We sell servo drives and machine controls under our own brand and have our motors built under contract. Customers who build indexing tables and feeders need a flat, flange-mounted AC servo motor with a built-in serial encoder, because our long motors don't fit behind their plates.

1. Output: 1,500 W; 4.77 N m continuous at 3,000 rpm, 14.3 N m for 3 s, top speed 5,000 rpm, both directions.
2. Supply: our 230 V three-phase drive, which gives 7.5 A continuous and 23 A for 3 s. It limits the current and holds the stop and overload functions.
3. Position: 8,192 counts a turn over a 5 V RS-485 link, with no play between shaft and encoder. A technician must be able to change the encoder without opening the motor itself.
4. Mounting: 120 mm square flange, 110 h7 pilot 3.5 mm high, four M8 bolts in 10 mm holes on a 145 mm circle, fitted from behind. Face run-out to the shaft at most 0.04 mm.
5. Shaft end: 19 h6, reaching 40 mm from the mounting face, with a 6 mm key and an M6 end thread.
6. Shaft load: 490 N radial, 5 mm from the tip, with 147 N axial either way. Bearing life at least 20,000 h at 3,000 rpm.
7. Room: at most 130 mm behind the mounting face and within the flange's outline. Only the lead outlets may stand above it, by 30 mm at most.
8. Mass at most 7.5 kg with leads and plugs. Rotor inertia at most 5 kg cm², for quick indexing.
9. Environment: 40 °C air at full continuous load, insulation class B, IP55 except at the shaft opening.
10. Leads: a 9 mm four-core power lead and a 6 mm encoder lead, both leaving at the top and held against a pull.
11. Volume: 10,000 a year. This is a mid-priced product; cost matters, but not at the expense of life or accuracy.

---

**What the brief fixes**

The flange, shaft end, supply and length are given. Three cases size the rest:
- Peak torque of 14.3 N m at 23 A.
- 490 N near the shaft's tip, for 20,000 h.
- Continuous heat in a closed body without a fan.

**Fitting the torque into 130 mm**

1. *Coils on single teeth.* I use twelve teeth and eight poles, with one coil round each tooth. A winding spread over a pole pitch spans 31 mm at 40 mm radius. At a 45° slope its ends rise 16 mm beyond the core, against 7.5 mm for my bobbins. That makes the motor about 131 mm long before the bundle's own thickness, so it loses. The stack is 56 mm long and 57.2 mm in the bore.

2. *A split core.* The teeth are stamped as a star, joined at the bore by 0.5 mm bridges and dovetailed into a separate yoke ring. Bobbins are wound outside and pushed on from outside. A one-piece core would need slots open to the bore, wide enough for a winding needle and 1.3 mm wire. The bridges leak some flux, which I accept.

3. *Turns.* Four coils of 30 turns in series give 120 a phase. With about 1 T in the gap, a phase links 0.080 Wb. Torque is 1.5 × 4 pole pairs × 0.080 × 10.6 A (peak of 7.5 A) = 5.1 N m. At 23 A the same sum gives 15.6 N m, from which saturation takes its share; I estimate 14.3 N m, with no margin. At 5,000 rpm the winding generates about 205 V between lines, so 230 V leaves little for load current.

4. *Rotor.* Sixteen bread-loaf magnets sit on flats in two rows, 7.5° apart. Cogging repeats every 15° with this tooth and pole count, so the rows oppose each other's main ripple. One lamination serves both rows: its key lies 3.75° off a pole, and half the stack is turned over. At 5,000 rpm a 12.1 g magnet pulls 0.0121 × 0.0254 × 524² = 84 N, held by bonding and a 0.3 mm glass wrap. Inertia is about 2.4 (core) + 1.3 (magnets) + 0.3 (end plates) + 0.3 (shaft ends, bearing rings and wrap) = 4.3 kg cm².

**Getting the heat out and keeping the frame on**

5. *Potting.* Copper heat is 3 × 7.5² × 0.32 Ω hot = 54 W, and the iron adds tens of watts at 200 Hz. Filled epoxy fills the slots and surrounds the coil ends, so heat reaches the core and frame without crossing air.

6. *Frame.* It is an aluminium extrusion with a constant section. A casting would need draft: 1° over 59 mm is 1 mm a side, on a wall that is only 3.1 mm at the corners. In iron this section would add 0.7 kg. The corners are relieved, which leaves 13 mm from each mounting bolt's axis to the wall, enough for an M8 head.

7. *Shrink fit and bond.* The frame's bore is 0.1 mm smaller than the yoke. Aluminium outgrows steel by 0.00124 mm per kelvin at this diameter, so the grip is gone some 80 K above room temperature. A coat of class F epoxy then carries the torque, at only 14,300 / (2π × 56.45² × 56) = 0.013 MPa. It must also stay stuck as the frame grows away, an estimated 2 MPa at 130 °C. At the loosest limits the grip goes after 26 K and the bond bears nearly 6 MPa, so the yoke's band must be narrowed or that strength proved hot.

**Carrying the shaft load, square to the face**

8. *Bearings.* A sealed 6205 in front is fixed; a sealed 6202 floats at the rear against a 70 N wave spring. Their centres are 80 mm apart, and the load hangs 41.5 mm in front. The front bearing carries 490 × 121.5 / 80 = 744 N. With 147 N outward and the spring, its equivalent load is about 850 N. For a 14 kN rating, (14,000 / 850)³ million turns is about 25,000 h at 3,000 rpm.

9. *Shaft.* C45, weakest at the 18.5 mm grinding relief: 490 N × 30.5 mm bends it to 24 MPa, and peak torque adds 11.5 MPa of shear. Trebled for the notch, they combine to 94 MPa; C45 bears about 250 in fatigue.

10. *Alignment.* Both brackets centre on turned fits of the frame, and dowels only set the angle. The frame's two joint diameters are turned 0.07 mm small, because the shrink fit swells them by about that much.

**An encoder without play or length**

11. *Mounting.* A flexible shaft coupling is about 20 mm long and would bring the body past 130 mm. Instead the encoder's shaft plugs into the motor's shaft and is clamped by a central M3 screw. A 0.5 mm spring disc stops the encoder's housing from turning and lets it follow run-out and growth.

12. *Counting.* A 512-line glass disc, interpolated sixteen times, gives 8,192 counts. The interpolator, memory and RS-485 driver aren't in the model yet. The encoder has its own bearings, so it is built, tested and changed as one unit under the rear cover.

**Keeping water out and leads in**

13. *Seals.* O-rings close both frame joints. Nitrile gaskets lie under the cover and the gland base, and aluminium rings under the tie and retainer screws.

14. *Leads.* An M16 gland clamps the power lead. Its phase cores end in crimp terminals on a ring-shaped board that links all 24 coil ends; earth has its own M4 screw. The encoder lead is tied behind a cast eye in the cover. Its cores make a loop, so the cover can be laid aside before the plug is pulled.

**Making it, at 10,000 a year**

- Front bracket: A356, gravity die-cast because of its 10 mm flange, then turned.
- Rear bracket, cover, gland base, encoder housing: A380, pressure die-cast with drafted walls, machined where casting isn't accurate enough.
- Frame: 6063-T6, extruded, sawn, turned from both ends.
- Laminations: M400-50A, 112 of each of three shapes per motor, stamped from strip with bonding varnish.
- Bobbins: PPS-GF40, moulded with two slides that form the winding room. Dust ring: PBT-GF30, moulded.
- Shaft, encoder shaft, bearing spacer: turned; the motor shaft's seats are ground.
- Coils: enamelled copper wire, wound. Wiring ring and both encoder boards: FR4 circuit boards.
- Retainer, balance plates, spring disc: stamped. Cover gasket: die-cut. Base gasket and encoder outlet: moulded in nitrile.
- Bought: bearings, magnets, wave spring, snap ring, seals, gland, code disc, electronic parts, pins, screws.

**Assembly and service**

1. Stack the cores, push wound bobbins onto the star, lower the hot yoke over the dovetails, shrink on the frame, then press two pins through its wall into the yoke's notch.
2. Solder the wiring ring to the coil ends, then pot.
3. Build and balance the rotor; press on the rear bearing.
4. Clamp the front bearing in the open bracket, press in the rotor, and fit the snap ring through the shaft hole.
5. Lower the stator over the rotor in a guide. Close the rear bracket with four M5 × 80 screws while drawing the power lead out.
6. Fit the gland, then the encoder, with its shaft at any angle; measure its offset to the magnets and store it.
7. Plug in the encoder lead, close the cover, fit the key.

To change an encoder, remove the cover, the plug, the centre screw and the spring disc's two screws in the rear bracket. Fit the new one and store its offset.

**Check against the brief**

1. Continuous torque: 5.1 N m calculated against 4.77, to be tested. Peak torque: no margin; saturation is to be calculated, then tested. Top speed, either way round: to be tested on the drive's real output voltage.
2. Supply: current as given; the voltage reserve at top speed is small, to be tested; the buyer must confirm 220 V at the motor.
3. Position: no play, as the shafts are clamped, and changed from the rear: met. 8,192 counts: open until the interpolator, memory and RS-485 driver are drawn.
4. Mounting: 120 mm flange, pilot 109.965 to 110 mm and 3.5 high, 10 mm holes on 145, met. Face run-out: estimated at 0.02 to 0.03 mm, but the joints' limits allow 0.035 × 120 / 80 = 0.05, over 0.04; those fits must be narrowed, then tested.
5. Shaft end: 18.987 to 19 mm, 40 mm out, 6 mm key, M6: met.
6. Bearing life: about 25,000 h against 20,000, met by calculation; grease life when hot is to be worked out and tested.
7. Room: 114.5 mm of 130 long, within 120 mm square, gland 24.1 mm of 30 above: met.
8. Mass: stator core 1.9 + coils 0.7 + rotor 1.5 + housing 1.2 + rest 0.4 = about 5.7 kg, which leaves 1.8 of 7.5 for leads and plugs, met. Inertia: about 4.3 kg cm² against 5, met.
9. Heat: to be worked out with the iron's share and the buyer's mounting plate, then tested. Class B: the wire's enamel isn't specified yet. IP55: to be tested.
10. Leads: both held; pull to be tested.
11. Cost: not costed; due before tooling.

**Pins against a turning stator**

The frame depends on its bond when hot: with the bond alone, a stator that came loose would turn while the encoder stays put, and the drive might then swing an indexing table the wrong way, onto someone's hand. Two 3 mm steel pins therefore go through the frame's wall into a notch along the yoke, and carry the peak torque without the bond. They share 14,300 / 55.8 = 256 N, which presses the edge of their holes at about 70 MPa; 6063-T6 yields at about 170 MPa cold, somewhat less when hot. Their play lets a loose stator turn only about 0.1° either way. Water that passes a pin stays in the notch, which the potting closes at both ends.

Weak spots still open:
- The encoder board may reach about 100 °C, and its plug is rated to 105 °C; it needs a hotter-rated one.
- The frame's rim outside the front O-ring is only 1.1 mm thick at the corners; a trial cut must show that it stays round.
- No sensor sits in the winding, so the drive's overload function guards it, with limits set from the heat test.

design.py (build123d, millimetres) builds the pieces and their assembly, and ends with product, the parts list, where each made piece names the folder of its shop programs. Its other words: bodies: what moves as one, the first standing still; joins: how the copies of a body hold; joints: a tree, each at 0 in the pose drawn; flexible: thin and springy; cables: drawn only; order: each copy with the way it comes from, and how far; show: about six seconds of the product at work; stands: false if it is held, hung or bolted down; mounted: what a wall, door or bench holds; in_place: wound, tied or threaded where it sits; yearly: how many are made in a year; spec: the ratings, loads, sizes and flows of such a product; drives: what moves each axis; tolerances: datums, sizes and fits that matter, by piece. Part 1 of 2:

FILE: design.py
"""Flat AC servo motor, 1,500 W, 120 mm flange, with a serial optical encoder.

Pieces on the motor axis are built along their own Z, which runs from the output end to the rear; their Y is up.
A name that ends in _AT is a station: a distance behind the mounting face.
"""
import functools
import math

from build123d import *


# Mounting face and shaft end: the standard 120 frame, with a 110 h7 pilot, a 145 bolt circle and a 19 h6 shaft
FLANGE, FLANGE_T, FLANGE_R = 120, 10, 7
PILOT_D, PILOT_H = 109.98, 3.5
PILOT_BAND, SHAFT_BAND = [-0.015, 0.02], [-0.003, 0.01]  # from the drawn sizes to the limits of 110 h7 and 19 h6
BOLT_CIRCLE, BOLT_D = 145, 10
SHAFT_D, SHAFT_OUT, SHOULDER_AT = 18.99, 40, -4.5  # the shoulder holds the load's hub 1 mm off the pilot
KEY_W, KEY_L, KEY_DEEP, KEY_BACK = 6, 22, 3.5, 3
END_THREAD, END_THREAD_L, END_DRILL_L = 6, 10, 14

# Body
BODY_L, FRONT_L, FRAME_L, REAR_L = 114.5, 16, 59, 20.5
ARM_W, BULGE_R, EDGE_R, HOLLOW_R = 76, 59.5, 3, 4
FRAME_AT, REAR_AT = FRONT_L, FRONT_L + FRAME_L
ENCODER_AT = REAR_AT + REAR_L
AXIS_H = FLANGE / 2

# Shop allowances
DRAFT, CORE_DRAFT, STOCK, FRONT_STOCK = 1, 3, 0.6, 1.2
LEAD_IN, TOOL_R, PUNCH_R, CAST_R = 0.5, 0.4, 0.25, 1.5
SLIP, PRESS, PIN_PRESS, GLUE_PLAY = 0.04, 0.01, 0.02, 0.02
TAP_DRILL = {2: 1.6, 2.5: 2.05, 3: 2.5, 4: 3.3, 5: 4.2, 6: 5, 16: 14.5}
CLEAR = {2: 2.2, 2.5: 2.7, 3: 3.4, 5: 5.5}
PITCH = {2: 0.4, 2.5: 0.45, 3: 0.5, 4: 0.7, 5: 0.8, 6: 1, 16: 1.5}

# Tie screws, whose tapped holes go through to the mounting face
TIE_XY, TIE = (53.5, 31.5), 5

# Frame joints: spigots, O-rings, the tie screws' heads and sealing rings (bore, outside, thickness), and dowels
SPIGOT_D, SPIGOT_L, RECESS_L = 113, 3, 3.5
CORD, SEAL_D, SEAL_L = 1.5, 116.8, 1.15
# The frame's recess and spigot are turned smaller by what the shrink fit swells them, so that both brackets then seat without play
SHRINK_SWELL = 0.07
# The frame's rear spigot presses the same O-ring on the floor of the rear bracket's recess
REAR_SPIGOT_D, REAR_SPIGOT_L, REAR_SPIGOT_EDGE = SPIGOT_D + 2 * CORD, 3.5, 0.3
REAR_RECESS_L = REAR_SPIGOT_L + SEAL_L
TIE_L, TIE_SINK, TIE_SINK_D, TIE_SEAL = 80, 8.5, 9.5, (5.2, 8.9, 1)
DOWEL_XY, DOWEL_D, DOWEL_L, DOWEL_IN, DOWEL_HOLE_L, DOWEL_PLAY = (53.5, -31.5), 3, 10, 6, 8, 0.2
DOWEL_SOCKET_L = DOWEL_L - DOWEL_IN + 1

# Front face
GROOVE_D, GROOVE_DEEP, BOSS_D, STEP_D, STEP_H, SHAFT_HOLE = 74, 3, 55, 44, 0.7, 30
FACE_SCREW, FACE_SCREW_R, FACE_SINK_D = 2.5, 31, 6.5
FACE_SCREW_L, FACE_SEAT_AT, FACE_SEAL = 16, 1, (2.7, 6, 0.5)
THIRDS = (90, 210, 330)

# Inside of the front bracket
WEB_AT, FRONT_BORE, FRONT_HUB_D, RIB_W, RIB_AT, SCREW_BOSS_D = 4, 104, 66, 5, 12, 8.5
RELIEF_D, RELIEF_L = 45, 0.6

# Bearings (bore, outside, width, inner ring's outside), retainer, snap ring and wave spring
B6205, B6202, MR106 = (25, 52, 15, 33.6), (15, 35, 11, 21.4), (6, 10, 3, 7.2)
FRONT_BEARING_AT, REAR_BEARING_AT = -1, 81
RETAINER_AT = FRONT_BEARING_AT + B6205[2]
HUB_FACE_AT = RETAINER_AT - 0.15  # the outer ring stands proud, so that the retainer clamps it
RETAINER_T, RETAINER_D, RETAINER_BORE, LOBE_R = 2.5, 58, 46, 4.5
RETAINER_SEAT_D, LOBE_SEAT_W = 58.4, 10
SNAP_GROOVE_D, SNAP_GROOVE_W, SNAP_D, SNAP_T, SNAP_GAP = 24.2, 1.3, 28.2, 1.2, 3
SNAP_AT = FRONT_BEARING_AT - SNAP_T
WAVE_D, WAVE_BORE, WAVE_T, WAVE_FREE, WAVE_FITTED, WAVE_PRESS = 34.5, 28.5, 0.4, 3, 1.6, 0.2  # 70 N when fitted
WAVE_AT = REAR_BEARING_AT + B6202[2]

# Inside of the rear bracket
REAR_BORE, REAR_WALL, REAR_HUB_D, REAR_HOLE, REAR_RIB_H, CAST_FACE_D = 111, 3.5, 43, 28, 1.5, 86
EARTH_R, EARTH_ANGLE, EARTH, EARTH_L, EARTH_BOSS_D, EARTH_AT = 27.5, 105, 4, 6, 9, 89
POCKETS = [((53.5, -30.5), 7.5, 14), ((55, 22.5), 4.5, 13.5)]  # place, diameter, depth
PAD_RIB_D, PAD_RIB_Y = 7, 53.5
LUG_T, LUG_L, LUG_BARREL, EARTH_LUG_ANGLE, EARTH_WASHER = 0.8, 12, 3.4, 88, (4.3, 9, 0.5)

# Stator: a star of teeth dovetailed into a yoke ring
STACK_AT, SHEET, SHEETS = 22, 0.5, 112
STACK_L = SHEET * SHEETS
TEETH, STATOR_D, STATOR_BORE, SHRINK_FIT = 12, 112.9, 57.2, 0.1
STATOR_BAND = [-0.05, 0.055]  # keeps the shrink fit tight, and with it the swell of the frame's recess and spigot
TOOTH_ANGLES = [k * 360 / TEETH for k in range(TEETH)]
TOOTH_W, TIP_W, TIP_R, BRIDGE, BRIDGE_ANGLE, YOKE_R = 8.5, 11, 30.6, 0.55, 6, 49.5
DOVETAIL_NECK, DOVETAIL_W, DOVETAIL_H, DOVETAIL_LAND, DOVETAIL_PLAY = 4.4, 5.8, 2, 0.5, 0.15
STOP_BORE = 110.5
# By a notch behind one tooth the shrinking fixture clocks the stack to the frame's dowel
MARK_R, MARK_W, MARK_ANGLE = 55.2, 3.2, 270
# Two pins through the frame's wall stand in that notch, and carry the torque if the frame's bond lets go
STATOR_PIN_L, STATOR_PIN_SINK, STATOR_PINS_AT = 5, 0.2, (36, 64)

# Bobbins, coils, wiring ring and potting
BOBBIN_PLAY, CHEEK_T, SLEEVE_W, SLEEVE_END, SLEEVE_R, MOULD_DRAFT = 0.2, 0.9, 10.9, 1.4, 1.3, 0.6
BOBBIN_L = YOKE_R - TIP_R - BOBBIN_PLAY
INNER_CHEEK, OUTER_CHEEK = (15.6, 4.5), (22.2, 7.5)  # width, and overhang beyond the stack
CLIP_T, CLIP_H, CLIP_W = 2.3, 3.5, 1.3  # a bar on the outer cheek, whose two notches pinch the wire's ends
PILOT_TAB = (5, 3.2)  # width, and height over the ring's seat, of a tab on the inner cheek that centres the wiring ring
COPPER, ENAMEL, WIRE_PITCH, WIRE_BEND, FIRST_ROW = 1.3, 0.03, 1.38, 2, 1.75
WIRE = COPPER + 2 * ENAMEL
LAYERS = [range(11, -1, -1), range(1, 11), range(9, 5, -1), range(7, 11)]  # rows in winding order: 30 turns
LAST_LAYER = 2  # where the last half turn lies, as it goes over to the outer cheek
RING_SEAT = STACK_L / 2 + OUTER_CHEEK[1]  # from the middle of the stack
RING_AT = STACK_AT + STACK_L / 2 + RING_SEAT
RING_D, RING_BORE, RING_T, RING_HOLE, TAIL = 101, 63.6, 1.6, 1.7, 1
# The terminals of U, V and W lie flat on the ring and aim between the top coil's two ends at the gland
TERMINALS, TERMINAL_ANGLES, TERMINAL_TEETH = [(13, 33), (5.5, 35.5), (-1, 36)], (119, 103, 85), (1, 2, 3)
TERMINAL_HOLE, TERMINAL_PIN, TERMINAL_BARREL, TERMINAL_L, POWER_CORE = 1.75, 1.4, 2.7, 6, 2.2
POTTING_BORE, POTTING_D, POTTING_RECESS = 58, 102.5, 2.5
POTTING_MOUTHS = (73, 66)  # recesses that clear the retainer and the earth screw
POTTING_LIP = (112.2, 0.9)  # diameter, and height over the frame's rear spigot, of the inner wall of the rear O-ring's groove

# Rotor: eight poles in two rows, staggered against cogging
POLES, STAGGER, CORE_SEAT_D, CORE_FLAT_R, POCKET_W, POCKET_H = 8, 7.5, 28, 23.8, 18.5, 0.7
CORE_KEY_W, CORE_KEY_DEEP, CORE_PLAY = 5, 2.5, 0.06
MAGNET_W, MAGNET_T, MAGNET_EDGE, MAGNET_L = 18, 4, 1.6, 27.8
ROTOR_D, WRAP_T, PLATE_T = 2 * (CORE_FLAT_R + MAGNET_T), 0.3, 2
COLLAR_D, REAR_COLLAR_D, UNDERCUT_W, UNDERCUT_DEEP = 31, 19, 1, 0.25
CORE_SEAT_AT, CORE_END_AT = STACK_AT - PLATE_T, STACK_AT + STACK_L + PLATE_T

# The encoder's shaft is screwed rigidly into a pilot bore in the motor's shaft
SHAFT_END_AT, PLUG_L, CENTRE_SCREW_L, CENTRE_TAP_L, CENTRE_DRILL_L, CENTRE_HOLE = WAVE_AT + LEAD_IN, 4, 25, 7, 9, 3.2

# Coupling disc: four spring arms keep the encoder's housing from turning, and let it follow the shaft's run-out and growth
COUPLING_D, COUPLING_BORE, COUPLING_T, COUPLING_ANGLE = 56, 20, 0.5, 20
EYE_XY, EYE_D, SPRING_W, SPRING_L, SPRING_ROOT_W = (32, 14), 7, 1.5, 23, 9
MOUNT_H, MOUNT_SCREW_L, HEAD_POCKET = 1, 6, (8, 2.2)  # the rear bracket's two bosses, and its pockets for the heads of the housing's screws

# Encoder; heights stand on the rear bracket's face
EAR_H, EAR_D, EAR_T, EAR_SCREW_L = MOUNT_H + COUPLING_T, 7.5, 5, 5
HOUSING_D, HOUSING_H, HOUSING_T, HOUSING_BOSS_D, HOUSING_LIP, HOUSING_RIM = 61, 2.3, 2.5, 15, (8.8, 0.8), (53.2, 56.1, 1)
HOUSING_TOP = HOUSING_H + HOUSING_T
SPACER_BORE, SPACER_L, PAIR_TOP = 8.6, 3, 6.8
PAIR_H = PAIR_TOP - 2 * MR106[2] - SPACER_L
DISC_D, DISC_BORE, DISC_T, DISC_H, DISC_SEAT_D, DISC_SEAT_T, TRACK_R = 42, 8, 1, 8.8, 14, 0.9, 18
DISC_SPIGOT_D = DISC_BORE - 0.3  # before it is bonded, the disc is centred in this play
ENCODER_SHAFT_TIP, ENCODER_SHAFT_TOP = SHAFT_END_AT - PLUG_L - ENCODER_AT, 12.5
DETECTOR_H, DETECTOR_T, DETECTOR_R, DETECTOR_SPAN, DETECTOR_POST_D = 5.6, 1, (9.5, 26.2), 100, 5
DETECTOR_SCREW_R, DETECTOR_SCREW_ANGLES, DETECTOR_SCREW_L = 14.5, (235, 305), 4
BOARD_D, BOARD_BORE, BOARD_T, BOARD_H, BOARD_SCREW_R, BOARD_SCREW_L, BOARD_POST_D = 57.2, 8.5, 1.2, 10.8, 25, 6, 5.4
LED_D, LED_L, LED_GAP, LED_PITCH = 4.7, 4.7, 0.6, 2.54
LED_PADS = [(-10, -24), (-10, -21)]  # the wires' ends come through the main board outside the disc's rim
LED_H = DISC_H + DISC_T + LED_GAP + LED_L
DUST_D, DUST_BORE, DUST_PLAY, HOLDER_W, HOLDER_R, HOLDER_T, HOLDER_BOSS_D = 60.6, 57.6, 0.1, 10, 13.5, 1.6, 7.4
HEADER_PINS, HEADER_PITCH, HEADER_R, HEADER_ANGLE, HEADER_HOLE = 10, 1.27, 23.6, 303, 0.65
SOCKET_XY, SOCKET_POLES, SOCKET_PITCH = (-10.5, 18.5), 5, 1.5

# Encoder cover
GASKET_T, GASKET_FITTED, GASKET_BORE = 1, 0.8, 103
COVER_AT = ENCODER_AT + GASKET_FITTED
COVER_L = BODY_L - COVER_AT
COVER_WALL, COVER_END, COVER_R = 3, 2, 1.5
COVER_SCREW_XY, COVER_SCREW_L, NOTCH_W, NOTCH_L = (-53.5, 22.5), 20, 12, 7
NICK_Y, NICK_W, NICK_L, NICK_DEEP = -28, 3, 8, 1.2
COLUMN_D, LOCATOR_D, LOCATOR_SINK, COVER_TAP_L, COVER_DRILL_L = 9.6, 6, 1.2, 9, 11

# Lead outlets
GLAND_AT, BASE_L, BASE_W, BASE_T, BASE_R, BASE_SCREWS, BASE_SINK = 85.5, 21, 36, 7.5, 2.5, (27, 7), (6, 3)
GLAND, GLAND_AF, GLAND_NECK, GLAND_HEX_H, GLAND_CAP_D, GLAND_H, GLAND_BORE = 16, 21, (19.5, 2), 6.5, 20.5, 15.5, 9
GLAND_THREAD_L, GLAND_SEAL_T, GLAND_SEAL_FITTED = 8, 1.2, 1
PAD_Y, LEAD_HOLE, LEAD_HOLE_AT, BUSH_BORE, BUSH_L = AXIS_H - 0.7, 12.5, 87, 10.5, 5
BASE_SCREW_L, BASE_TAP_L, BASE_DRILL_L, FOOT_D = 10, 5.5, 6.5, 5
BASE_Y = PAD_Y + GASKET_FITTED
GLAND_Y = BASE_Y + BASE_T + GLAND_SEAL_FITTED
OUTLET_AT, OUTLET_L, OUTLET_W, OUTLET_H, ENCODER_LEAD = 103, 11, 12, 9, 6
OUTLET_HOLE, OUTLET_BEAD, OUTLET_BORE, STRAP_W, STRAP_T, LOOP_R, LOOP_AT = 9, (10.4, 2.5), 5.5, 2.5, 1, 40, 106
OUTLET_Y = AXIS_H - (OUTLET_AT - COVER_AT) * math.tan(math.radians(DRAFT))
# A pull on the encoder lead goes from its tie into an eye that is cast in the cover
ANCHOR_Y, ANCHOR_W, ANCHOR_T, ANCHOR_L, ANCHOR_HOLE = 51.3, 14, 3.2, 15, 6.2


def polar(r, angle):
    return r * math.cos(math.radians(angle)), r * math.sin(math.radians(angle))


def turned(point, angle):
    """The point turned about the motor axis; a corner radius stays with it."""
    c, s = polar(1, angle)
    return point[0] * c - point[1] * s, point[0] * s + point[1] * c, *point[2:]


def pinwheel(point):
    return [turned(point, angle) for angle in (0, 90, 180, 270)]


def lean(height, angle=DRAFT):
    return height * math.tan(math.radians(angle))


def level(z):
    return Plane.XY.offset(z)


def figure(corners, plane=Plane.XY):
    """A sketch through corners (x, y) or (x, y, radius)."""
    with BuildSketch(plane) as sketch:
        Polygon(*[c[:2] for c in corners], align=None)
        for radius in sorted({c[2] for c in corners if len(c) > 2}):
            places = [c[:2] for c in corners if c[2:] == (radius,)]
            fillet([v for v in sketch.vertices() if any(math.dist((v.X, v.Y), p) < 1e-6 for p in places)], radius)
    return sketch.sketch


def half_section(corners):
    """A sketch to revolve about Z, through corners (r, z) or (r, z, radius)."""
    return figure(corners, Plane.XZ)


def body_section(z=0, inset=0):
    """The square body with its four corners relieved for the mounting bolts."""
    with BuildSketch(level(z)) as sketch:
        Rectangle(FLANGE - 2 * inset, ARM_W - 2 * inset)
        Rectangle(ARM_W - 2 * inset, FLANGE - 2 * inset)
        Circle(BULGE_R - inset)
        fillet(sketch.vertices().filter_by(lambda v: math.hypot(v.X, v.Y) < BULGE_R + 1), HOLLOW_R + inset)
        fillet(sketch.vertices().filter_by(lambda v: math.hypot(v.X, v.Y) > BULGE_R + 5), max(EDGE_R - inset, CAST_R))
    return sketch.sketch


def drilled(d, depth, tap=None, tap_depth=0):
    """The room of a blind hole with its drill point, from z = 0 down; the thread stands at its major diameter."""
    mouth = [(tap / 2, 0), (tap / 2, -tap_depth), (d / 2, -tap_depth)] if tap else [(d / 2, 0)]
    with BuildPart() as hole:
        revolve(half_section([(0, 0), *mouth, (d / 2, -depth), (0, -depth - lean(d / 2, 20))]), Axis.Z)
    return hole.part


BOLTS = pinwheel(polar(BOLT_CIRCLE / 2, 45))
TIES = pinwheel(TIE_XY)
FACE_SCREWS = [polar(FACE_SCREW_R, angle) for angle in THIRDS]
COVER_SCREWS = pinwheel(COVER_SCREW_XY)
EARTH_XY = polar(EARTH_R, EARTH_ANGLE)
BASE_HOLES = [(x * BASE_SCREWS[0] / 2, y * BASE_SCREWS[1] / 2) for x, y in ((1, 1), (-1, 1), (-1, -1), (1, -1))]
LEAD_PLACE = (0, GLAND_AT - LEAD_HOLE_AT)
EYES = pinwheel(turned(EYE_XY, COUPLING_ANGLE))
MOUNTS, EARS = EYES[::2], EYES[1::2]  # the coupling disc's eyes on the rear bracket, and on the encoder's housing
BOARD_SCREWS = [polar(BOARD_SCREW_R, angle) for angle in THIRDS]
DETECTOR_SCREWS = [polar(DETECTOR_SCREW_R, angle) for angle in DETECTOR_SCREW_ANGLES]
HEADER_ROW = [(k - (HEADER_PINS - 1) / 2) * HEADER_PITCH for k in range(HEADER_PINS)]
HEADER_HOLES = [turned((HEADER_R, y), HEADER_ANGLE) for y in HEADER_ROW]
TIE_Y = ANCHOR_Y - ANCHOR_T / 2 + lean(BODY_L - COVER_END - OUTLET_AT - ENCODER_LEAD / 2 - STRAP_T, 2 * DRAFT)
BEYOND = FLANGE  # a radius outside every piece


# ---------------------------------------------------------------- housing

@functools.cache
def front_casting():
    """The front bracket as it leaves the gravity die, which its 10 mm flange calls for."""
    top, hub_top, floor = FRONT_L + SPIGOT_L + FRONT_STOCK, HUB_FACE_AT + FRONT_STOCK, GROOVE_DEEP - PILOT_H
    seat_r, hole_r = B6205[1] / 2 - FRONT_STOCK, SHAFT_HOLE / 2 - FRONT_STOCK
    with BuildPart() as casting:
        with BuildSketch(level(-FRONT_STOCK)):
            RectangleRounded(FLANGE, FLANGE, FLANGE_R)
        extrude(amount=FLANGE_T + FRONT_STOCK, taper=DRAFT)
        extrude(body_section(-FRONT_STOCK), amount=FRONT_L + 2 * FRONT_STOCK, taper=DRAFT)
        with Locations(level(-PILOT_H)):
            Cone(PILOT_D / 2 + FRONT_STOCK, PILOT_D / 2 + FRONT_STOCK + lean(PILOT_H, CORE_DRAFT), PILOT_H, align=(Align.CENTER, Align.CENTER, Align.MIN))
        with BuildSketch(level(FRONT_L)):
            Circle(SPIGOT_D / 2 + FRONT_STOCK)
        extrude(amount=top - FRONT_L, taper=CORE_DRAFT)
        # Stepped recess in the face
        revolve(half_section([(STEP_D / 2 - STEP_H, -PILOT_H), (STEP_D / 2, STEP_H - PILOT_H), (BOSS_D / 2 - 0.5, STEP_H - PILOT_H, 1), (BOSS_D / 2 + 0.3, floor, 0.8),
                              (GROOVE_D / 2 - CAST_R, floor, CAST_R), (GROOVE_D / 2, -PILOT_H), (GROOVE_D / 2, -2 * PILOT_H), (STEP_D / 2 - STEP_H, -2 * PILOT_H)]), Axis.Z, mode=Mode.SUBTRACT)
        # Room for the coil ends round the bearing hub
        revolve(half_section([(0, top), (FRONT_BORE / 2, top), (FRONT_BORE / 2 - lean(top - WEB_AT, CORE_DRAFT), WEB_AT, CAST_R),
                              (FRONT_HUB_D / 2 + lean(hub_top - WEB_AT, CORE_DRAFT), WEB_AT, CAST_R), (FRONT_HUB_D / 2, hub_top), (0, hub_top)]), Axis.Z, mode=Mode.SUBTRACT)
        with BuildSketch(level(WEB_AT)):
            with PolarLocations((FRONT_HUB_D + FRONT_BORE) / 4, 6, start_angle=THIRDS[0]):
                Rectangle((FRONT_BORE - FRONT_HUB_D) / 2 + RIB_W, RIB_W + 2 * lean(RIB_AT - WEB_AT, CORE_DRAFT))
        extrude(amount=RIB_AT - WEB_AT, taper=CORE_DRAFT)
        with BuildSketch(level(WEB_AT)):
            with Locations(*FACE_SCREWS):
                Circle(SCREW_BOSS_D / 2 + lean(hub_top - WEB_AT, CORE_DRAFT))
        extrude(amount=hub_top - WEB_AT, taper=CORE_DRAFT)
        # Cored bearing seat and shaft hole
        revolve(half_section([(0, -PILOT_H), (hole_r - 0.2, -PILOT_H), (hole_r, FRONT_BEARING_AT + FRONT_STOCK), (seat_r - lean(B6205[2], 2), FRONT_BEARING_AT + FRONT_STOCK, 0.8),
                              (seat_r, hub_top), (0, hub_top)]), Axis.Z, mode=Mode.SUBTRACT)
    return casting.part


def lobes(z, width):
    """Three lobes that end round the face screws."""
    with BuildSketch(level(z)) as sketch:
        for angle in THIRDS:
            SlotCenterPoint(polar(FACE_SCREW_R - LOBE_R, angle), polar(FACE_SCREW_R, angle), width)
    return sketch.sketch


def make_front_bracket():
    pilot, spigot, seat, end = PILOT_D / 2, SPIGOT_D / 2, (B6205[1] + PRESS) / 2, FRONT_L + SPIGOT_L
    with BuildPart() as bracket:
        add(front_casting())
        # Pilot and mounting face
        revolve(half_section([(pilot - LEAD_IN, -PILOT_H), (pilot, LEAD_IN - PILOT_H), (pilot, 0, TOOL_R), (BEYOND, 0), (BEYOND, -PILOT_H)]), Axis.Z, mode=Mode.SUBTRACT)
        # Spigot, the retainer's pilot, and the bearing seat, relieved in front of the inner ring
        revolve(half_section([(BEYOND, FRONT_L), (spigot, FRONT_L, TOOL_R), (spigot, end - LEAD_IN), (spigot - LEAD_IN, end), (RETAINER_SEAT_D / 2, end), (RETAINER_SEAT_D / 2, HUB_FACE_AT, TOOL_R),
                              (seat + LEAD_IN, HUB_FACE_AT), (seat, HUB_FACE_AT - LEAD_IN), (seat, FRONT_BEARING_AT, TOOL_R), (RELIEF_D / 2, FRONT_BEARING_AT),
                              (RELIEF_D / 2 - RELIEF_L, FRONT_BEARING_AT - RELIEF_L), (SHAFT_HOLE / 2, FRONT_BEARING_AT - RELIEF_L), (SHAFT_HOLE / 2, -PILOT_H), (0, -PILOT_H),
                              (0, 2 * end), (BEYOND, 2 * end)]), Axis.Z, mode=Mode.SUBTRACT)
        # Gaps in the pilot, which clock the retainer by its lobes
        extrude(lobes(HUB_FACE_AT, LOBE_SEAT_W), amount=2 * FRONT_STOCK, mode=Mode.SUBTRACT)
        with Locations(*BOLTS):
            Hole(BOLT_D / 2)
        with Locations(*TIES):
            Hole(TIE / 2)
        with Locations(*[Pos(x, y, -PILOT_H) * Rot(180, 0, 0) for x, y in FACE_SCREWS]):
            CounterBoreHole(CLEAR[FACE_SCREW] / 2, FACE_SINK_D / 2, FACE_SEAT_AT + PILOT_H)
        with Locations((*DOWEL_XY, FRONT_L)):
            add(drilled(DOWEL_D - PIN_PRESS, DOWEL_HOLE_L), mode=Mode.SUBTRACT)
    return bracket.part


def make_frame():
    bore, recess, stop = (STATOR_D - SHRINK_FIT) / 2, (SPIGOT_D - SHRINK_SWELL) / 2, STACK_AT - FRAME_AT
    spigot, end, edge = (REAR_SPIGOT_D - SHRINK_SWELL) / 2, FRAME_L + REAR_SPIGOT_L, REAR_SPIGOT_EDGE
    with BuildPart() as frame:
        extrude(body_section(), amount=end)
        # Rear spigot
        revolve(half_section([(BEYOND, FRAME_L), (spigot, FRAME_L, TOOL_R), (spigot, end - edge), (spigot - edge, end), (BEYOND, end)]), Axis.Z, mode=Mode.SUBTRACT)
        # O-ring seat, spigot recess and stator bore, which ends in a conical stop
        revolve(half_section([(0, 0), (SEAL_D / 2, 0), (SEAL_D / 2, SEAL_L, TOOL_R), (recess + 0.3, SEAL_L), (recess, SEAL_L + 0.3), (recess, RECESS_L, TOOL_R), (STOP_BORE / 2, RECESS_L),
                              (STOP_BORE / 2, stop - bore + STOP_BORE / 2), (bore, stop), (bore, end - edge), (bore + edge, end), (0, end)]), Axis.Z, mode=Mode.SUBTRACT)
        with Locations(*TIES):
            Hole(CLEAR[TIE] / 2)
        with Locations(Pos(*DOWEL_XY, 0) * Rot(180, 0, 0)):
            add(drilled(DOWEL_D + DOWEL_PLAY, DOWEL_IN), mode=Mode.SUBTRACT)
        with Locations((*DOWEL_XY, FRAME_L)):
            add(drilled(DOWEL_D - PIN_PRESS, DOWEL_HOLE_L), mode=Mode.SUBTRACT)
        # Holes of the stator pins, over the yoke's notch
        with Locations(*[Plane((*polar(AXIS_H, MARK_ANGLE), z - FRAME_AT), z_dir=(*polar(1, MARK_ANGLE), 0)) for z in STATOR_PINS_AT]):
            Hole((DOWEL_D - PIN_PRESS) / 2, AXIS_H - STOP_BORE / 2)
    return frame.part


@functools.cache
def rear_casting():
    """The rear bracket as it leaves the die."""
    top, wall, hub = REAR_L + STOCK, REAR_L - REAR_WALL, REAR_BEARING_AT - REAR_AT - STOCK
    seat_r, shoulder, boss = B6202[1] / 2 - STOCK, WAVE_AT + WAVE_FITTED - REAR_AT - STOCK, EARTH_AT - REAR_AT
    with BuildPart() as casting:
        extrude(body_section(-STOCK), amount=top + STOCK, taper=DRAFT)
        revolve(half_section([(0, -STOCK), (REAR_SPIGOT_D / 2 - STOCK, -STOCK), (REAR_SPIGOT_D / 2 - STOCK - 0.3, REAR_RECESS_L - STOCK), (REAR_BORE / 2, REAR_RECESS_L - STOCK),
                              (REAR_BORE / 2 - lean(wall - REAR_RECESS_L, CORE_DRAFT), wall, CAST_R), (REAR_HUB_D / 2 + lean(wall - hub, CORE_DRAFT), wall, CAST_R),
                              (REAR_HUB_D / 2, hub), (0, hub)]), Axis.Z, mode=Mode.SUBTRACT)
        # Ribs and screw bosses, low enough to keep their distance from the live wiring ring
        with BuildSketch(level(wall)):
            with PolarLocations((REAR_HUB_D + REAR_BORE) / 4, 3, start_angle=270):
                Rectangle((REAR_BORE - REAR_HUB_D) / 2 + RIB_W, RIB_W)
            with Locations(*MOUNTS):
                Circle(SCREW_BOSS_D / 2)
            with Locations(*EARS):
                Circle(HEAD_POCKET[0] / 2 + REAR_RIB_H)
        extrude(amount=-REAR_RIB_H, taper=2 * CORE_DRAFT)
        with BuildSketch(level(wall + 1)):
            with Locations(EARTH_XY):
                Circle(EARTH_BOSS_D / 2 + STOCK)
        extrude(amount=boss - STOCK - wall - 1, taper=2 * CORE_DRAFT)
        # Ribs that take the gland base's screws
        with BuildSketch(level(wall)):
            with Locations(*[(x, PAD_RIB_Y) for x, _ in BASE_HOLES[:2]]):
                Circle(PAD_RIB_D / 2)
        extrude(amount=REAR_RECESS_L - wall, taper=CORE_DRAFT)
        # Under the encoder the face stays as cast, with two bosses for the coupling disc and two pockets for screw heads
        with BuildSketch(level(top)):
            Circle(CAST_FACE_D / 2)
        extrude(amount=-STOCK, taper=45, mode=Mode.SUBTRACT)
        with BuildSketch(level(REAR_L)):
            with Locations(*MOUNTS):
                Circle(EAR_D / 2)
        extrude(amount=MOUNT_H + STOCK, taper=2 * CORE_DRAFT)
        with BuildSketch(level(REAR_L)):
            with Locations(*EARS):
                Circle(HEAD_POCKET[0] / 2)
        extrude(amount=-HEAD_POCKET[1], taper=3 * CORE_DRAFT, mode=Mode.SUBTRACT)
        # Cored bearing seat, and the sinks and holes of the tie screws
        revolve(half_section([(0, hub), (seat_r, hub), (seat_r - lean(shoulder - hub, 2), shoulder, 0.8), (REAR_HOLE / 2 - STOCK, shoulder),
                              (REAR_HOLE / 2 - STOCK - 0.2, top), (0, top)]), Axis.Z, mode=Mode.SUBTRACT)
        with BuildSketch(level(top)):
            with Locations(*TIES):
                Circle(TIE_SINK_D / 2 - STOCK / 2)
        extrude(amount=-TIE_SINK, taper=CORE_DRAFT, mode=Mode.SUBTRACT)
        with BuildSketch(level(-STOCK)):
            with Locations(*TIES):
                Circle(CLEAR[TIE] / 2 - STOCK / 2)
        extrude(amount=REAR_L, taper=CORE_DRAFT, mode=Mode.SUBTRACT)
        # Pockets that core out the thick corners
        for place, d, depth in POCKETS:
            with BuildSketch(level(top)):
                with Locations(*pinwheel(place)):
                    Circle(d / 2)
            extrude(amount=-depth, taper=CORE_DRAFT, mode=Mode.SUBTRACT)
    return casting.part


def make_rear_bracket():
    recess, seat, hole, land = REAR_SPIGOT_D / 2, (B6202[1] + 2 * PRESS) / 2, REAR_HOLE / 2, CAST_FACE_D / 2 - 2
    hub, shoulder, mount = REAR_BEARING_AT - REAR_AT, WAVE_AT + WAVE_FITTED - REAR_AT, REAR_L + MOUNT_H
    pad = Plane((0, PAD_Y, GLAND_AT - REAR_AT), x_dir=(1, 0, 0), z_dir=(0, 1, 0))
    with BuildPart() as bracket:
        add(rear_casting())
        # Joint face, recess, floating bearing's seat, the encoder's hole and bosses, and the gasket's land
        revolve(half_section([(0, -1), (BEYOND, -1), (BEYOND, 0), (recess + TOOL_R, 0), (recess, TOOL_R), (recess, REAR_RECESS_L, TOOL_R),
                              (REAR_HUB_D, REAR_RECESS_L), (REAR_HUB_D, hub), (seat + LEAD_IN, hub), (seat, hub + LEAD_IN), (seat, shoulder, TOOL_R), (hole, shoulder),
                              (hole, mount), (land, mount), (land, REAR_L), (BEYOND, REAR_L), (BEYOND, mount + 1), (0, mount + 1)]), Axis.Z, mode=Mode.SUBTRACT)
        # Tie screws, cover screws with their locating sinks, encoder screws, earth screw and dowel
        with Locations(*[(x, y, REAR_L) for x, y in TIES]):
            CounterBoreHole(CLEAR[TIE] / 2, TIE_SINK_D / 2, TIE_SINK)
        with Locations(*[(x, y, REAR_L) for x, y in COVER_SCREWS]):
            add(drilled(TAP_DRILL[3], COVER_DRILL_L, 3, COVER_TAP_L), mode=Mode.SUBTRACT)
            Hole(LOCATOR_D / 2 + 0.15, LOCATOR_SINK)
        with Locations(*MOUNTS):
            Hole(3 / 2)
        with Locations(Pos(*EARTH_XY, EARTH_AT - REAR_AT - 2 * STOCK) * Rot(180, 0, 0)):
            CounterBoreHole(EARTH / 2, EARTH_BOSS_D / 2 + LEAD_IN, 2 * STOCK)
        with Locations(Pos(*DOWEL_XY, 0) * Rot(180, 0, 0)):
            add(drilled(DOWEL_D + DOWEL_PLAY, DOWEL_SOCKET_L), mode=Mode.SUBTRACT)
        # Milled pad for the gland base, with the way for the power cores
        with BuildSketch(pad):
            Rectangle(BASE_W + 1, 2 * REAR_L)
        extrude(amount=1, mode=Mode.SUBTRACT)
        with Locations(pad):
            with Locations(LEAD_PLACE):
                Hole(LEAD_HOLE / 2, PAD_Y - REAR_BORE / 2 + 3)
            with Locations(*BASE_HOLES):
                add(drilled(TAP_DRILL[3], BASE_DRILL_L, 3, BASE_TAP_L), mode=Mode.SUBTRACT)
    return bracket.part


def side_slots(z, width):
    """Four slots that run out through the sides from the cover screws."""
    with BuildSketch(level(z)) as sketch:
        for angle in (0, 90, 180, 270):
            x, y = COVER_SCREW_XY
            SlotCenterPoint(turned((x - NOTCH_W, y), angle), turned((x, y), angle), width)
    return sketch.sketch


@functools.cache
def cover_room():
    """The room inside the cover, less the screw columns and the lead's anchor."""
    floor, ceiling = COVER_L - NOTCH_L, COVER_L - COVER_END
    with BuildPart() as room:
        extrude(body_section(0, COVER_WALL), amount=ceiling, taper=1.5 * DRAFT)
        fillet(room.faces().sort_by(Axis.Z)[-1].edges(), 0.8)
        extrude(side_slots(ceiling, NOTCH_W + 2 * COVER_WALL), amount=floor - COVER_WALL - ceiling, taper=CORE_DRAFT, mode=Mode.SUBTRACT)
        extrude(side_slots(floor, COLUMN_D), amount=-floor, taper=2 * DRAFT, mode=Mode.SUBTRACT)
        with BuildSketch(level(ceiling)):
            with Locations((0, ANCHOR_Y)):
                RectangleRounded(ANCHOR_W, ANCHOR_T, 1)
        extrude(amount=-ANCHOR_L, taper=2 * DRAFT, mode=Mode.SUBTRACT)
    return room.part


@functools.cache
def cover_casting():
    """The encoder cover as it leaves the die."""
    with BuildPart() as cover:
        extrude(body_section(), amount=COVER_L, taper=DRAFT)
        fillet(cover.faces().sort_by(Axis.Z)[-1].edges(), COVER_R)
        add(cover_room(), mode=Mode.SUBTRACT)
        # Notches for the screw heads, and a slanted nick in each of two opposite sides
        extrude(side_slots(COVER_L, NOTCH_W), amount=-NOTCH_L, taper=CORE_DRAFT, mode=Mode.SUBTRACT)
        for angle in (0, 180):
            with BuildSketch(Plane((*turned((-AXIS_H, NICK_Y), angle), COVER_L), x_dir=(*turned((1, 0), angle), 0))):
                Rectangle(2 * NICK_DEEP, NICK_W)
            extrude(amount=-NICK_L, taper=math.degrees(math.atan(NICK_DEEP / NICK_L)) - DRAFT / 2, mode=Mode.SUBTRACT)
        # Locators, which pass the gasket and set its squeeze
        with BuildSketch():
            with Locations(*COVER_SCREWS):
                Circle(LOCATOR_D / 2)
        extrude(amount=-GASKET_FITTED - LOCATOR_SINK, taper=CORE_DRAFT)
        # Cored screw holes
        with BuildSketch(level(COVER_L - NOTCH_L)):
            with Locations(*COVER_SCREWS):
                Circle(CLEAR[3] / 2 - STOCK / 4)
        extrude(amount=-COVER_L, taper=2 * DRAFT, mode=Mode.SUBTRACT)
    return cover.part


def make_encoder_cover():
    with BuildPart() as cover:
        add(cover_casting())
        with Locations(*COVER_SCREWS):
            Hole(CLEAR[3] / 2)
        with Locations(Plane((0, AXIS_H, OUTLET_AT - COVER_AT), z_dir=(0, 1, 0))):
            Hole(OUTLET_HOLE / 2, 2 * COVER_WALL)
            Hole(ANCHOR_HOLE / 2, AXIS_H - ANCHOR_Y + ANCHOR_T)
    return cover.part


def make_cover_gasket():
    with BuildPart() as gasket:
        extrude(body_section(0, lean(REAR_L)), amount=GASKET_T)
        Hole(GASKET_BORE / 2)
        with Locations(*COVER_SCREWS):
            Hole(LOCATOR_D / 2)
    return gasket.part


@functools.cache
def base_casting():
    """The gland base as it leaves the die, with its thread and the screws' sinks cored."""
    with BuildPart() as base:
        with BuildSketch():
            RectangleRounded(BASE_W, BASE_L, BASE_R)
        extrude(amount=BASE_T, taper=1.5 * DRAFT)
        fillet(base.faces().sort_by(Axis.Z)[-1].edges(), LEAD_IN)
        # Feet, which pass the gasket and set its squeeze
        with BuildSketch():
            with Locations(*BASE_HOLES):
                Circle(FOOT_D / 2)
        extrude(amount=-GASKET_FITTED, taper=2 * CORE_DRAFT)
        with BuildSketch():
            Circle(TAP_DRILL[GLAND] / 2 - STOCK / 2)
        extrude(amount=BASE_T, taper=CORE_DRAFT + 1, mode=Mode.SUBTRACT)
        with BuildSketch(level(BASE_T)):
            with Locations(*BASE_HOLES):
                Circle(BASE_SINK[0] / 2 - STOCK / 2)
        extrude(amount=STOCK - BASE_SINK[1], taper=2 * CORE_DRAFT, mode=Mode.SUBTRACT)
    return base.part


def make_gland_base():
    with BuildPart() as base:
        add(base_casting())
        Hole(GLAND / 2)  # M16 x 1.5 of the cable gland, EN 62444
        # The screws' heads lie below the top, so that the gland turns freely over them
        with Locations(*[(x, y, BASE_T) for x, y in BASE_HOLES]):
            CounterBoreHole(CLEAR[3] / 2, BASE_SINK[0] / 2, BASE_SINK[1])
    return base.part


def make_base_gasket():
    """Its bush lines the hole in the rear bracket, so that the power cores chafe on no metal."""
    with BuildPart() as gasket:
        with BuildSketch():
            RectangleRounded(BASE_W, 2 * (ENCODER_AT - GLAND_AT), BASE_R)
            with Locations(*BASE_HOLES):
                Circle(FOOT_D / 2, mode=Mode.SUBTRACT)
        extrude(amount=GASKET_T)
        with Locations(LEAD_PLACE):
            Cylinder(LEAD_HOLE / 2, BUSH_L, align=(Align.CENTER, Align.CENTER, Align.MAX))
            Hole(BUSH_BORE / 2)
    return gasket.part


def make_encoder_outlet():
    """A rubber block that grips the encoder lead; its bead snaps in behind the cover's wall."""
    neck, bead, bead_l = OUTLET_HOLE / 2 + 0.1, OUTLET_BEAD[0] / 2, OUTLET_BEAD[1]
    with BuildPart() as outlet:
        with BuildSketch():
            RectangleRounded(OUTLET_W, OUTLET_L, 2)
        extrude(amount=OUTLET_H)
        fillet(outlet.faces().sort_by(Axis.Z)[-1].edges(), 0.8)
        revolve(half_section([(0, 0), (neck, 0), (neck, -COVER_WALL), (bead, -COVER_WALL), (bead, -COVER_WALL - LEAD_IN), (neck - LEAD_IN, -COVER_WALL - bead_l),
                              (0, -COVER_WALL - bead_l)]), Axis.Z)
        Hole(OUTLET_BORE / 2)
    return outlet.part


def make_bearing_retainer():
    with BuildPart() as retainer:
        with BuildSketch() as plate:
            Circle(RETAINER_D / 2)
            add(lobes(0, 2 * LOBE_R))
            fillet(plate.vertices().filter_by(lambda v: abs(math.hypot(v.X, v.Y) - RETAINER_D / 2) < 0.01), RETAINER_T / 2)
            Circle(RETAINER_BORE / 2, mode=Mode.SUBTRACT)
        extrude(amount=RETAINER_T)
        with Locations(*FACE_SCREWS):
            Hole(FACE_SCREW / 2)
    return retainer.part


# ---------------------------------------------------------------- stator

def round_about(half, count, start=0):
    """A closed outline from half of one repeat, given on the +y side of the x axis; all corners get the punch's radius."""
    repeat = [(x, -y) for x, y in reversed(half)] + half
    return [turned((x, y, PUNCH_R), start + k * 360 / count) for k in range(count) for x, y in repeat]


def dovetail(flank_play=0, top_play=0):
    top, wide, neck = YOKE_R + DOVETAIL_H, DOVETAIL_W / 2 + flank_play, DOVETAIL_NECK / 2 + flank_play
    return [(top + top_play, wide), (top - DOVETAIL_LAND, wide), (YOKE_R + DOVETAIL_LAND, neck), (YOKE_R, neck)]


STAR_OUTLINE = round_about([*dovetail(), (YOKE_R, TOOTH_W / 2), (TIP_R, TOOTH_W / 2), (TIP_R, TIP_W / 2), polar(STATOR_BORE / 2 + BRIDGE, 180 / TEETH - BRIDGE_ANGLE / 2)], TEETH)
YOKE_WINDOW = round_about([*dovetail(DOVETAIL_PLAY, GLUE_PLAY), (YOKE_R, OUTER_CHEEK[0] / 2 + PUNCH_R)], TEETH)
YOKE_NOTCH = [polar(r, MARK_ANGLE) for r in (MARK_R, STATOR_D / 2 + 1)]  # centres of its two round ends


def make_tooth_lamination():
    with BuildPart() as lamination:
        extrude(figure(STAR_OUTLINE), amount=SHEET)
        Hole(STATOR_BORE / 2)
    return lamination.part


def make_yoke_lamination():
    with BuildPart() as lamination:
        with BuildSketch():
            Circle(STATOR_D / 2)
            add(figure(YOKE_WINDOW), mode=Mode.SUBTRACT)
            SlotArc(Edge.make_line(*YOKE_NOTCH), MARK_W, mode=Mode.SUBTRACT)
        extrude(amount=SHEET)
    return lamination.part


def cheek(back, thickness, width, z):
    """A wall's section from its flat back; its face has a ridge at y = 0, as draft for the mould's slides."""
    edge, middle = back + thickness, back + thickness + math.copysign(lean(width / 2, MOULD_DRAFT), thickness)
    return figure([(back, -width / 2), (edge, -width / 2), (middle, 0), (edge, width / 2), (back, width / 2)], level(z))


def wire_notches():
    """The two notches in the bobbin's clip bar."""
    with BuildPart() as notches:
        with BuildSketch(level(RING_SEAT)):
            with Locations(*[(BOBBIN_L, y) for _, y in WIRE_ENDS]):
                Rectangle(2 * CLIP_T + 1, CLIP_W)
        extrude(amount=-CLIP_H)
        extrude(cheek(BOBBIN_L, -CLIP_T, OUTER_CHEEK[0], RING_SEAT), amount=CLIP_H, dir=(0, 0, -1), mode=Mode.INTERSECT)
    return notches.part


def make_bobbin():
    """X runs out along the tooth, Z along the stack. The winding room widens to both sides for the mould's slides."""
    half, end, tab_top = SLEEVE_W / 2, STACK_L / 2 + SLEEVE_END, RING_SEAT + PILOT_TAB[1]
    with BuildPart() as bobbin:
        flank = end - lean(half, MOULD_DRAFT)
        extrude(figure([(0, end), (-half, flank, SLEEVE_R), (-half, -flank, SLEEVE_R), (0, -end), (half, -flank, SLEEVE_R), (half, flank, SLEEVE_R)], Plane.YZ), amount=BOBBIN_L)
        for back, way, (width, overhang) in ((0, 1, INNER_CHEEK), (BOBBIN_L, -1, OUTER_CHEEK)):
            extrude(cheek(back, way * CHEEK_T, width, 0), amount=STACK_L / 2 + overhang, both=True)
        # Clip bar, which stands clear of the rows that the winder lays
        extrude(cheek(BOBBIN_L, -CLIP_T, OUTER_CHEEK[0], RING_SEAT), amount=CLIP_H, dir=(0, 0, -1))
        add(wire_notches(), mode=Mode.SUBTRACT)
        # Pilot tab, whose tip leads the ring on before the wire's ends meet it
        extrude(cheek(0, CHEEK_T, PILOT_TAB[0], end), amount=tab_top - end, dir=(0, 0, 1))
        extrude(half_section([(CHEEK_T - 0.4, tab_top), (CHEEK_T + 0.4, tab_top - 1.2), (CHEEK_T + 0.4, tab_top)]), amount=PILOT_TAB[0], both=True, mode=Mode.SUBTRACT)
        flare = 2 * lean(BOBBIN_L, MOULD_DRAFT)
        with BuildSketch(Plane.YZ):
            RectangleRounded(TOOTH_W + BOBBIN_PLAY + flare, STACK_L + 2 * BOBBIN_PLAY + flare, 0.5)
        extrude(amount=BOBBIN_L, taper=MOULD_DRAFT, mode=Mode.SUBTRACT)
    return bobbin.part


def lies(layer, row, side):
    """Where a wire runs along the bobbin."""
    return FIRST_ROW + row * WIRE_PITCH, side * ((SLEEVE_W + WIRE) / 2 + layer * WIRE_PITCH)


WIRE_ENDS = [lies(0, LAYERS[0][0], 1), lies(LAST_LAYER, LAYERS[0][0], -1)]  # both lie along the outer cheek
COIL_ENDS = [[turned((TIP_R + x, y), angle) for x, y in WIRE_ENDS] for angle in TOOTH_ANGLES]


def winding():
    """The wire's centre line on its bobbin, as corners (point, bend radius). Rows step on at the rear, layers at the front; both ends point to the rear."""
    def over(a, b, layer, end):
        z = end * (STACK_L / 2 + SLEEVE_END + WIRE / 2 + layer * WIRE_PITCH)
        return [((*place, z), WIRE_BEND + layer * WIRE_PITCH) for place in (a, b)]

    turns = [(layer, row) for layer, rows in enumerate(LAYERS) for row in rows]
    tail = RING_SEAT + RING_T + TAIL
    corners = [((*WIRE_ENDS[0], tail), 0)]
    for (layer, row), (next_layer, next_row) in zip(turns, turns[1:]):
        corners += over(lies(layer, row, 1), lies(next_layer, row, -1), layer, -1)
        corners += over(lies(next_layer, row, -1), lies(next_layer, next_row, 1), next_layer, 1)
    return corners + over(lies(*turns[-1], 1), WIRE_ENDS[1], turns[-1][0], -1) + [((*WIRE_ENDS[1], tail), 0)]


def make_coil():
    corners = [(Vector(point), radius) for point, radius in winding()]
    with BuildPart() as coil:
        with BuildLine():
            start = corners[0][0]
            for (before, _), (corner, radius), (after, _) in zip(corners, corners[1:], corners[2:]):
                heading, toward = (corner - before).normalized(), (after - corner).normalized()
                Line(start, corner - heading * radius)
                start = corner + toward * radius
                TangentArc(corner - heading * radius, start, tangent=heading)
            Line(start, corners[-1][0])
        with BuildSketch(Plane(corners[0][0])):
            Circle(WIRE / 2)
        sweep(clean=False)
    return coil.part


def make_wiring_ring():
    with BuildPart() as ring:
        with BuildSketch():
            Circle(RING_D / 2)
            Circle(RING_BORE / 2, mode=Mode.SUBTRACT)
            with Locations(*[end for ends in COIL_ENDS for end in ends]):
                Circle(RING_HOLE / 2, mode=Mode.SUBTRACT)
            with Locations(*TERMINALS):
                Circle(TERMINAL_HOLE / 2, mode=Mode.SUBTRACT)
        extrude(amount=RING_T)
    return ring.part


def pole_room():
    """What a bobbin and its coil take up in the potting, in the bobbin's axes."""
    with BuildPart() as room:
        for back, way, (width, overhang) in ((0, 1, INNER_CHEEK), (BOBBIN_L, -1, OUTER_CHEEK)):
            with BuildSketch(Plane.YZ.offset(back)):
                Rectangle(width, STACK_L + 2 * overhang)
            extrude(amount=way * (CHEEK_T + 0.2))
        for layer, (below, rows) in enumerate(zip(LAYERS[:1] + LAYERS, LAYERS)):
            depth = WIRE + layer * WIRE_PITCH
            first, last = min(*rows, below[-1]), max(*rows, below[-1])  # a layer starts on the last turn of the one below
            with BuildSketch(Plane.YZ.offset(FIRST_ROW + first * WIRE_PITCH - 0.7)):
                RectangleRounded(SLEEVE_W + 2 * depth, STACK_L + 2 * (SLEEVE_END + depth), WIRE_BEND - WIRE / 2 + depth)
            extrude(amount=(last - first) * WIRE_PITCH + 1.4)
        # The last half turn, the wire's ends, the pilot tab and the clip bar
        (row, start), (_, end) = WIRE_ENDS
        with BuildSketch(Plane.YZ.offset(row - WIRE_PITCH)):
            with Locations((0, -STACK_L / 2)):
                RectangleRounded(SLEEVE_W + 2 * depth, 2 * (SLEEVE_END + depth), WIRE_BEND - WIRE / 2 + depth)
        extrude(amount=WIRE_PITCH + 0.8)
        with BuildSketch(level(-STACK_L / 2)):
            with Locations((row, (start + end) / 2)):
                Rectangle(WIRE + 0.2, start - end + WIRE + 0.2)
            with Locations((CHEEK_T / 2, 0)):
                Rectangle(CHEEK_T + 0.2, PILOT_TAB[0])
        extrude(amount=STACK_L / 2 + RING_SEAT + 1)
        with Locations((BOBBIN_L, 0, RING_SEAT - CLIP_H)):
            Box(CLIP_T + 0.2, OUTER_CHEEK[0], CLIP_H + 1, align=(Align.MAX, Align.CENTER, Align.MIN))
    return room.part


def make_potting():
    """Resin that fills the slots and sets round the coil ends; z = 0 is the middle of the stack."""
    stack, end, bore, outside = STACK_L / 2, RING_SEAT, POTTING_BORE / 2, POTTING_D / 2
    frame, stop, floor = (STATOR_D - SHRINK_FIT) / 2, STOP_BORE / 2, STACK_AT - FRAME_AT - RECESS_L
    with BuildPart() as potting:
        with BuildSketch():
            for across, mode in ((YOKE_R - CHEEK_T, Mode.ADD), (TIP_R + CHEEK_T, Mode.SUBTRACT)):
                RegularPolygon(across, TEETH, major_radius=False, rotation=180 / TEETH, mode=mode)
        extrude(amount=stack, both=True)
        for way, mouth in zip((-1, 1), POTTING_MOUTHS):
            cap = [(bore, stack), (outside, stack), (outside - 0.4, end), (mouth / 2, end), (mouth / 2 - LEAD_IN, end - POTTING_RECESS), (bore, end - POTTING_RECESS)]
            revolve(half_section([(r, way * z) for r, z in cap]), Axis.Z)
        # In front it runs out over the yoke and bonds to the frame
        collar = [(outside - 1, 0), (frame, 0), (stop, frame - stop), (stop, floor), (outside - 1, floor)]
        revolve(half_section([(r, -stack - z) for r, z in collar]), Axis.Z)
        # At the rear it runs out flush with the frame's spigot, and its lip keeps the O-ring on that face
        lip, face, edge = POTTING_LIP[0] / 2, REAR_AT + REAR_SPIGOT_L - STACK_AT - STACK_L, REAR_SPIGOT_EDGE
        top = face + POTTING_LIP[1]
        collar = [(outside - 1, 0), (frame, 0), (frame, face - edge), (frame + edge, face), (lip, face), (lip, top - edge), (lip - edge, top), (outside - 1, top)]
        revolve(half_section([(r, stack + z) for r, z in collar]), Axis.Z)
        with PolarLocations(TIP_R, TEETH):
            add(pole_room(), mode=Mode.SUBTRACT)
    return potting.part


# ---------------------------------------------------------------- rotor

JOURNALS = [  # ground diameter, from, to
    (SHAFT_D, -SHAFT_OUT, SHOULDER_AT), (B6205[0] + PRESS, SHOULDER_AT, RETAINER_AT),
    (CORE_SEAT_D - CORE_PLAY, CORE_SEAT_AT, CORE_END_AT), (B6202[0] + PRESS, REAR_BEARING_AT, SHAFT_END_AT)]

UNDERCUTS = [  # diameter beside it, from
    (SHAFT_D, SHOULDER_AT - UNDERCUT_W), (B6205[0], RETAINER_AT - UNDERCUT_W), (CORE_SEAT_D, CORE_SEAT_AT), (B6202[0], REAR_BEARING_AT)]
KEY_AT = KEY_BACK + KEY_L / 2 - SHAFT_OUT
CORE_KEYWAY = (CORE_SEAT_AT, CORE_END_AT + CORE_KEY_W / 2)  # centres of its two round ends
ROTOR_OUTLINE = round_about([(CORE_FLAT_R, POCKET_W / 2), (CORE_FLAT_R + POCKET_H, POCKET_W / 2), (CORE_FLAT_R + POCKET_H, POCKET_W / 2 + POCKET_H)], POLES, STAGGER / 2)


def make_shaft():
    out, front, core, rear = (d / 2 for d, _, _ in JOURNALS)
    end, collar, bore, c = SHAFT_END_AT, COLLAR_D / 2, MR106[0] / 2, LEAD_IN
    with BuildPart() as shaft:
        revolve(half_section([(0, -SHAFT_OUT), (out - c, -SHAFT_OUT), (out, c - SHAFT_OUT), (out, SHOULDER_AT), (front - c, SHOULDER_AT), (front, SHOULDER_AT + c), (front, RETAINER_AT),
                              (collar, RETAINER_AT), (collar, CORE_SEAT_AT), (core, CORE_SEAT_AT), (core, CORE_END_AT - c), (core - c, CORE_END_AT),
                              (REAR_COLLAR_D / 2, CORE_END_AT, TOOL_R), (REAR_COLLAR_D / 2, REAR_BEARING_AT), (rear, REAR_BEARING_AT), (rear, end - c), (rear - c, end),
                              (bore + c, end), (bore, end - c), (bore, end - PLUG_L, 0.2), (0, end - PLUG_L)]), Axis.Z)
        # Run-outs for the grinding wheel
        for d, z in UNDERCUTS:
            with BuildSketch(level(z)):
                Circle(d)
                Circle(d / 2 - UNDERCUT_DEEP, mode=Mode.SUBTRACT)
            extrude(amount=UNDERCUT_W, mode=Mode.SUBTRACT)
        # Groove of the snap ring, which stops the shaft from being pushed back through the bearing
        with BuildSketch(level(SNAP_AT)):
            Circle(collar)
            Circle(SNAP_GROOVE_D / 2, mode=Mode.SUBTRACT)
        extrude(amount=SNAP_GROOVE_W, mode=Mode.SUBTRACT)
        with Locations(Pos(0, 0, -SHAFT_OUT) * Rot(180, 0, 0)):
            add(drilled(TAP_DRILL[END_THREAD], END_DRILL_L, END_THREAD, END_THREAD_L), mode=Mode.SUBTRACT)
        with Locations((0, 0, end - PLUG_L)):
            add(drilled(TAP_DRILL[3], CENTRE_DRILL_L, 3, CENTRE_TAP_L), mode=Mode.SUBTRACT)
        # Keyways for the load and the rotor core
        with BuildSketch(Plane.YZ.offset(out - KEY_DEEP)):
            with Locations((0, KEY_AT)):
                SlotOverall(KEY_L, KEY_W - PIN_PRESS, rotation=90)
        extrude(amount=KEY_W, mode=Mode.SUBTRACT)
        with BuildSketch(Plane.YZ.offset(CORE_SEAT_D / 2 - CORE_KEY_DEEP)):
            SlotCenterPoint((0, sum(CORE_KEYWAY) / 2), (0, CORE_KEYWAY[1]), CORE_KEY_W)
        extrude(amount=CORE_KEY_W, mode=Mode.SUBTRACT)
    return shaft.part


def keyed_bore():
    """The hole of the rotor's sheets, with the tab that lies in the shaft's keyway."""
    with BuildSketch() as sketch:
        Circle(CORE_SEAT_D / 2)
        with Locations((CORE_SEAT_D / 2, 0)):
            RectangleRounded(2 * CORE_KEY_DEEP - 0.6, CORE_KEY_W - CORE_PLAY, LEAD_IN, mode=Mode.SUBTRACT)
    return sketch.sketch


def make_rotor_lamination():
    with BuildPart() as lamination:
        extrude(figure(ROTOR_OUTLINE), amount=SHEET)
        extrude(keyed_bore(), amount=SHEET, mode=Mode.SUBTRACT)
    return lamination.part


def make_balance_plate():
    with BuildPart() as plate:
        with BuildSketch():
            Circle((ROTOR_D - CORE_PLAY) / 2)
            add(keyed_bore(), mode=Mode.SUBTRACT)
        extrude(amount=PLATE_T)
    return plate.part


def make_magnet():
    with BuildPart() as magnet:
        with BuildSketch():
            with BuildLine():
                Polyline((MAGNET_EDGE, MAGNET_W / 2), (0, MAGNET_W / 2), (0, -MAGNET_W / 2), (MAGNET_EDGE, -MAGNET_W / 2))
                ThreePointArc((MAGNET_EDGE, -MAGNET_W / 2), (MAGNET_T, 0), (MAGNET_EDGE, MAGNET_W / 2))
            make_face()
        extrude(amount=MAGNET_L)
    return magnet.part


def tube(bore, outside, length):
    with BuildPart() as part:
        with BuildSketch():
            Circle(outside / 2)
            Circle(bore / 2, mode=Mode.SUBTRACT)
        extrude(amount=length)
    return part.part


def make_magnet_wrap():
    return tube(ROTOR_D, ROTOR_D + 2 * WRAP_T, STACK_L + 2 * PLATE_T)


# ---------------------------------------------------------------- encoder

def make_coupling_disc():
    """Each arm is stiff along its length and soft across it; opposite arms go to the same piece."""
    x, root = EYE_XY[0], EYE_XY[1] - SPRING_L
    inside, outside, back = x - SPRING_W / 2, x + SPRING_W / 2, COUPLING_D / 4
    arm = [(back, root), (inside, root, 1.5), (inside, EYE_XY[1]), (outside, EYE_XY[1]), (outside, root - SPRING_ROOT_W, 3), (back, root - SPRING_ROOT_W)]
    with BuildPart() as disc:
        with BuildSketch() as plate:
            Circle(COUPLING_D / 2)
            with PolarLocations(0, 4, start_angle=COUPLING_ANGLE):
                add(figure(arm[::-1]))
            with Locations(*EYES):
                Circle(EYE_D / 2)
            fillet(plate.vertices().filter_by(lambda v: abs(math.hypot(v.X, v.Y) - COUPLING_D / 2) < 0.01 or
                                              any(abs(math.dist((v.X, v.Y), eye) - EYE_D / 2) < 0.01 and math.hypot(v.X, v.Y) < math.hypot(*eye) for eye in EYES)), 1)
            Circle(COUPLING_BORE / 2, mode=Mode.SUBTRACT)
        extrude(amount=COUPLING_T)
        with Locations(*EYES):
            Hole(CLEAR[3] / 2)
    return disc.part
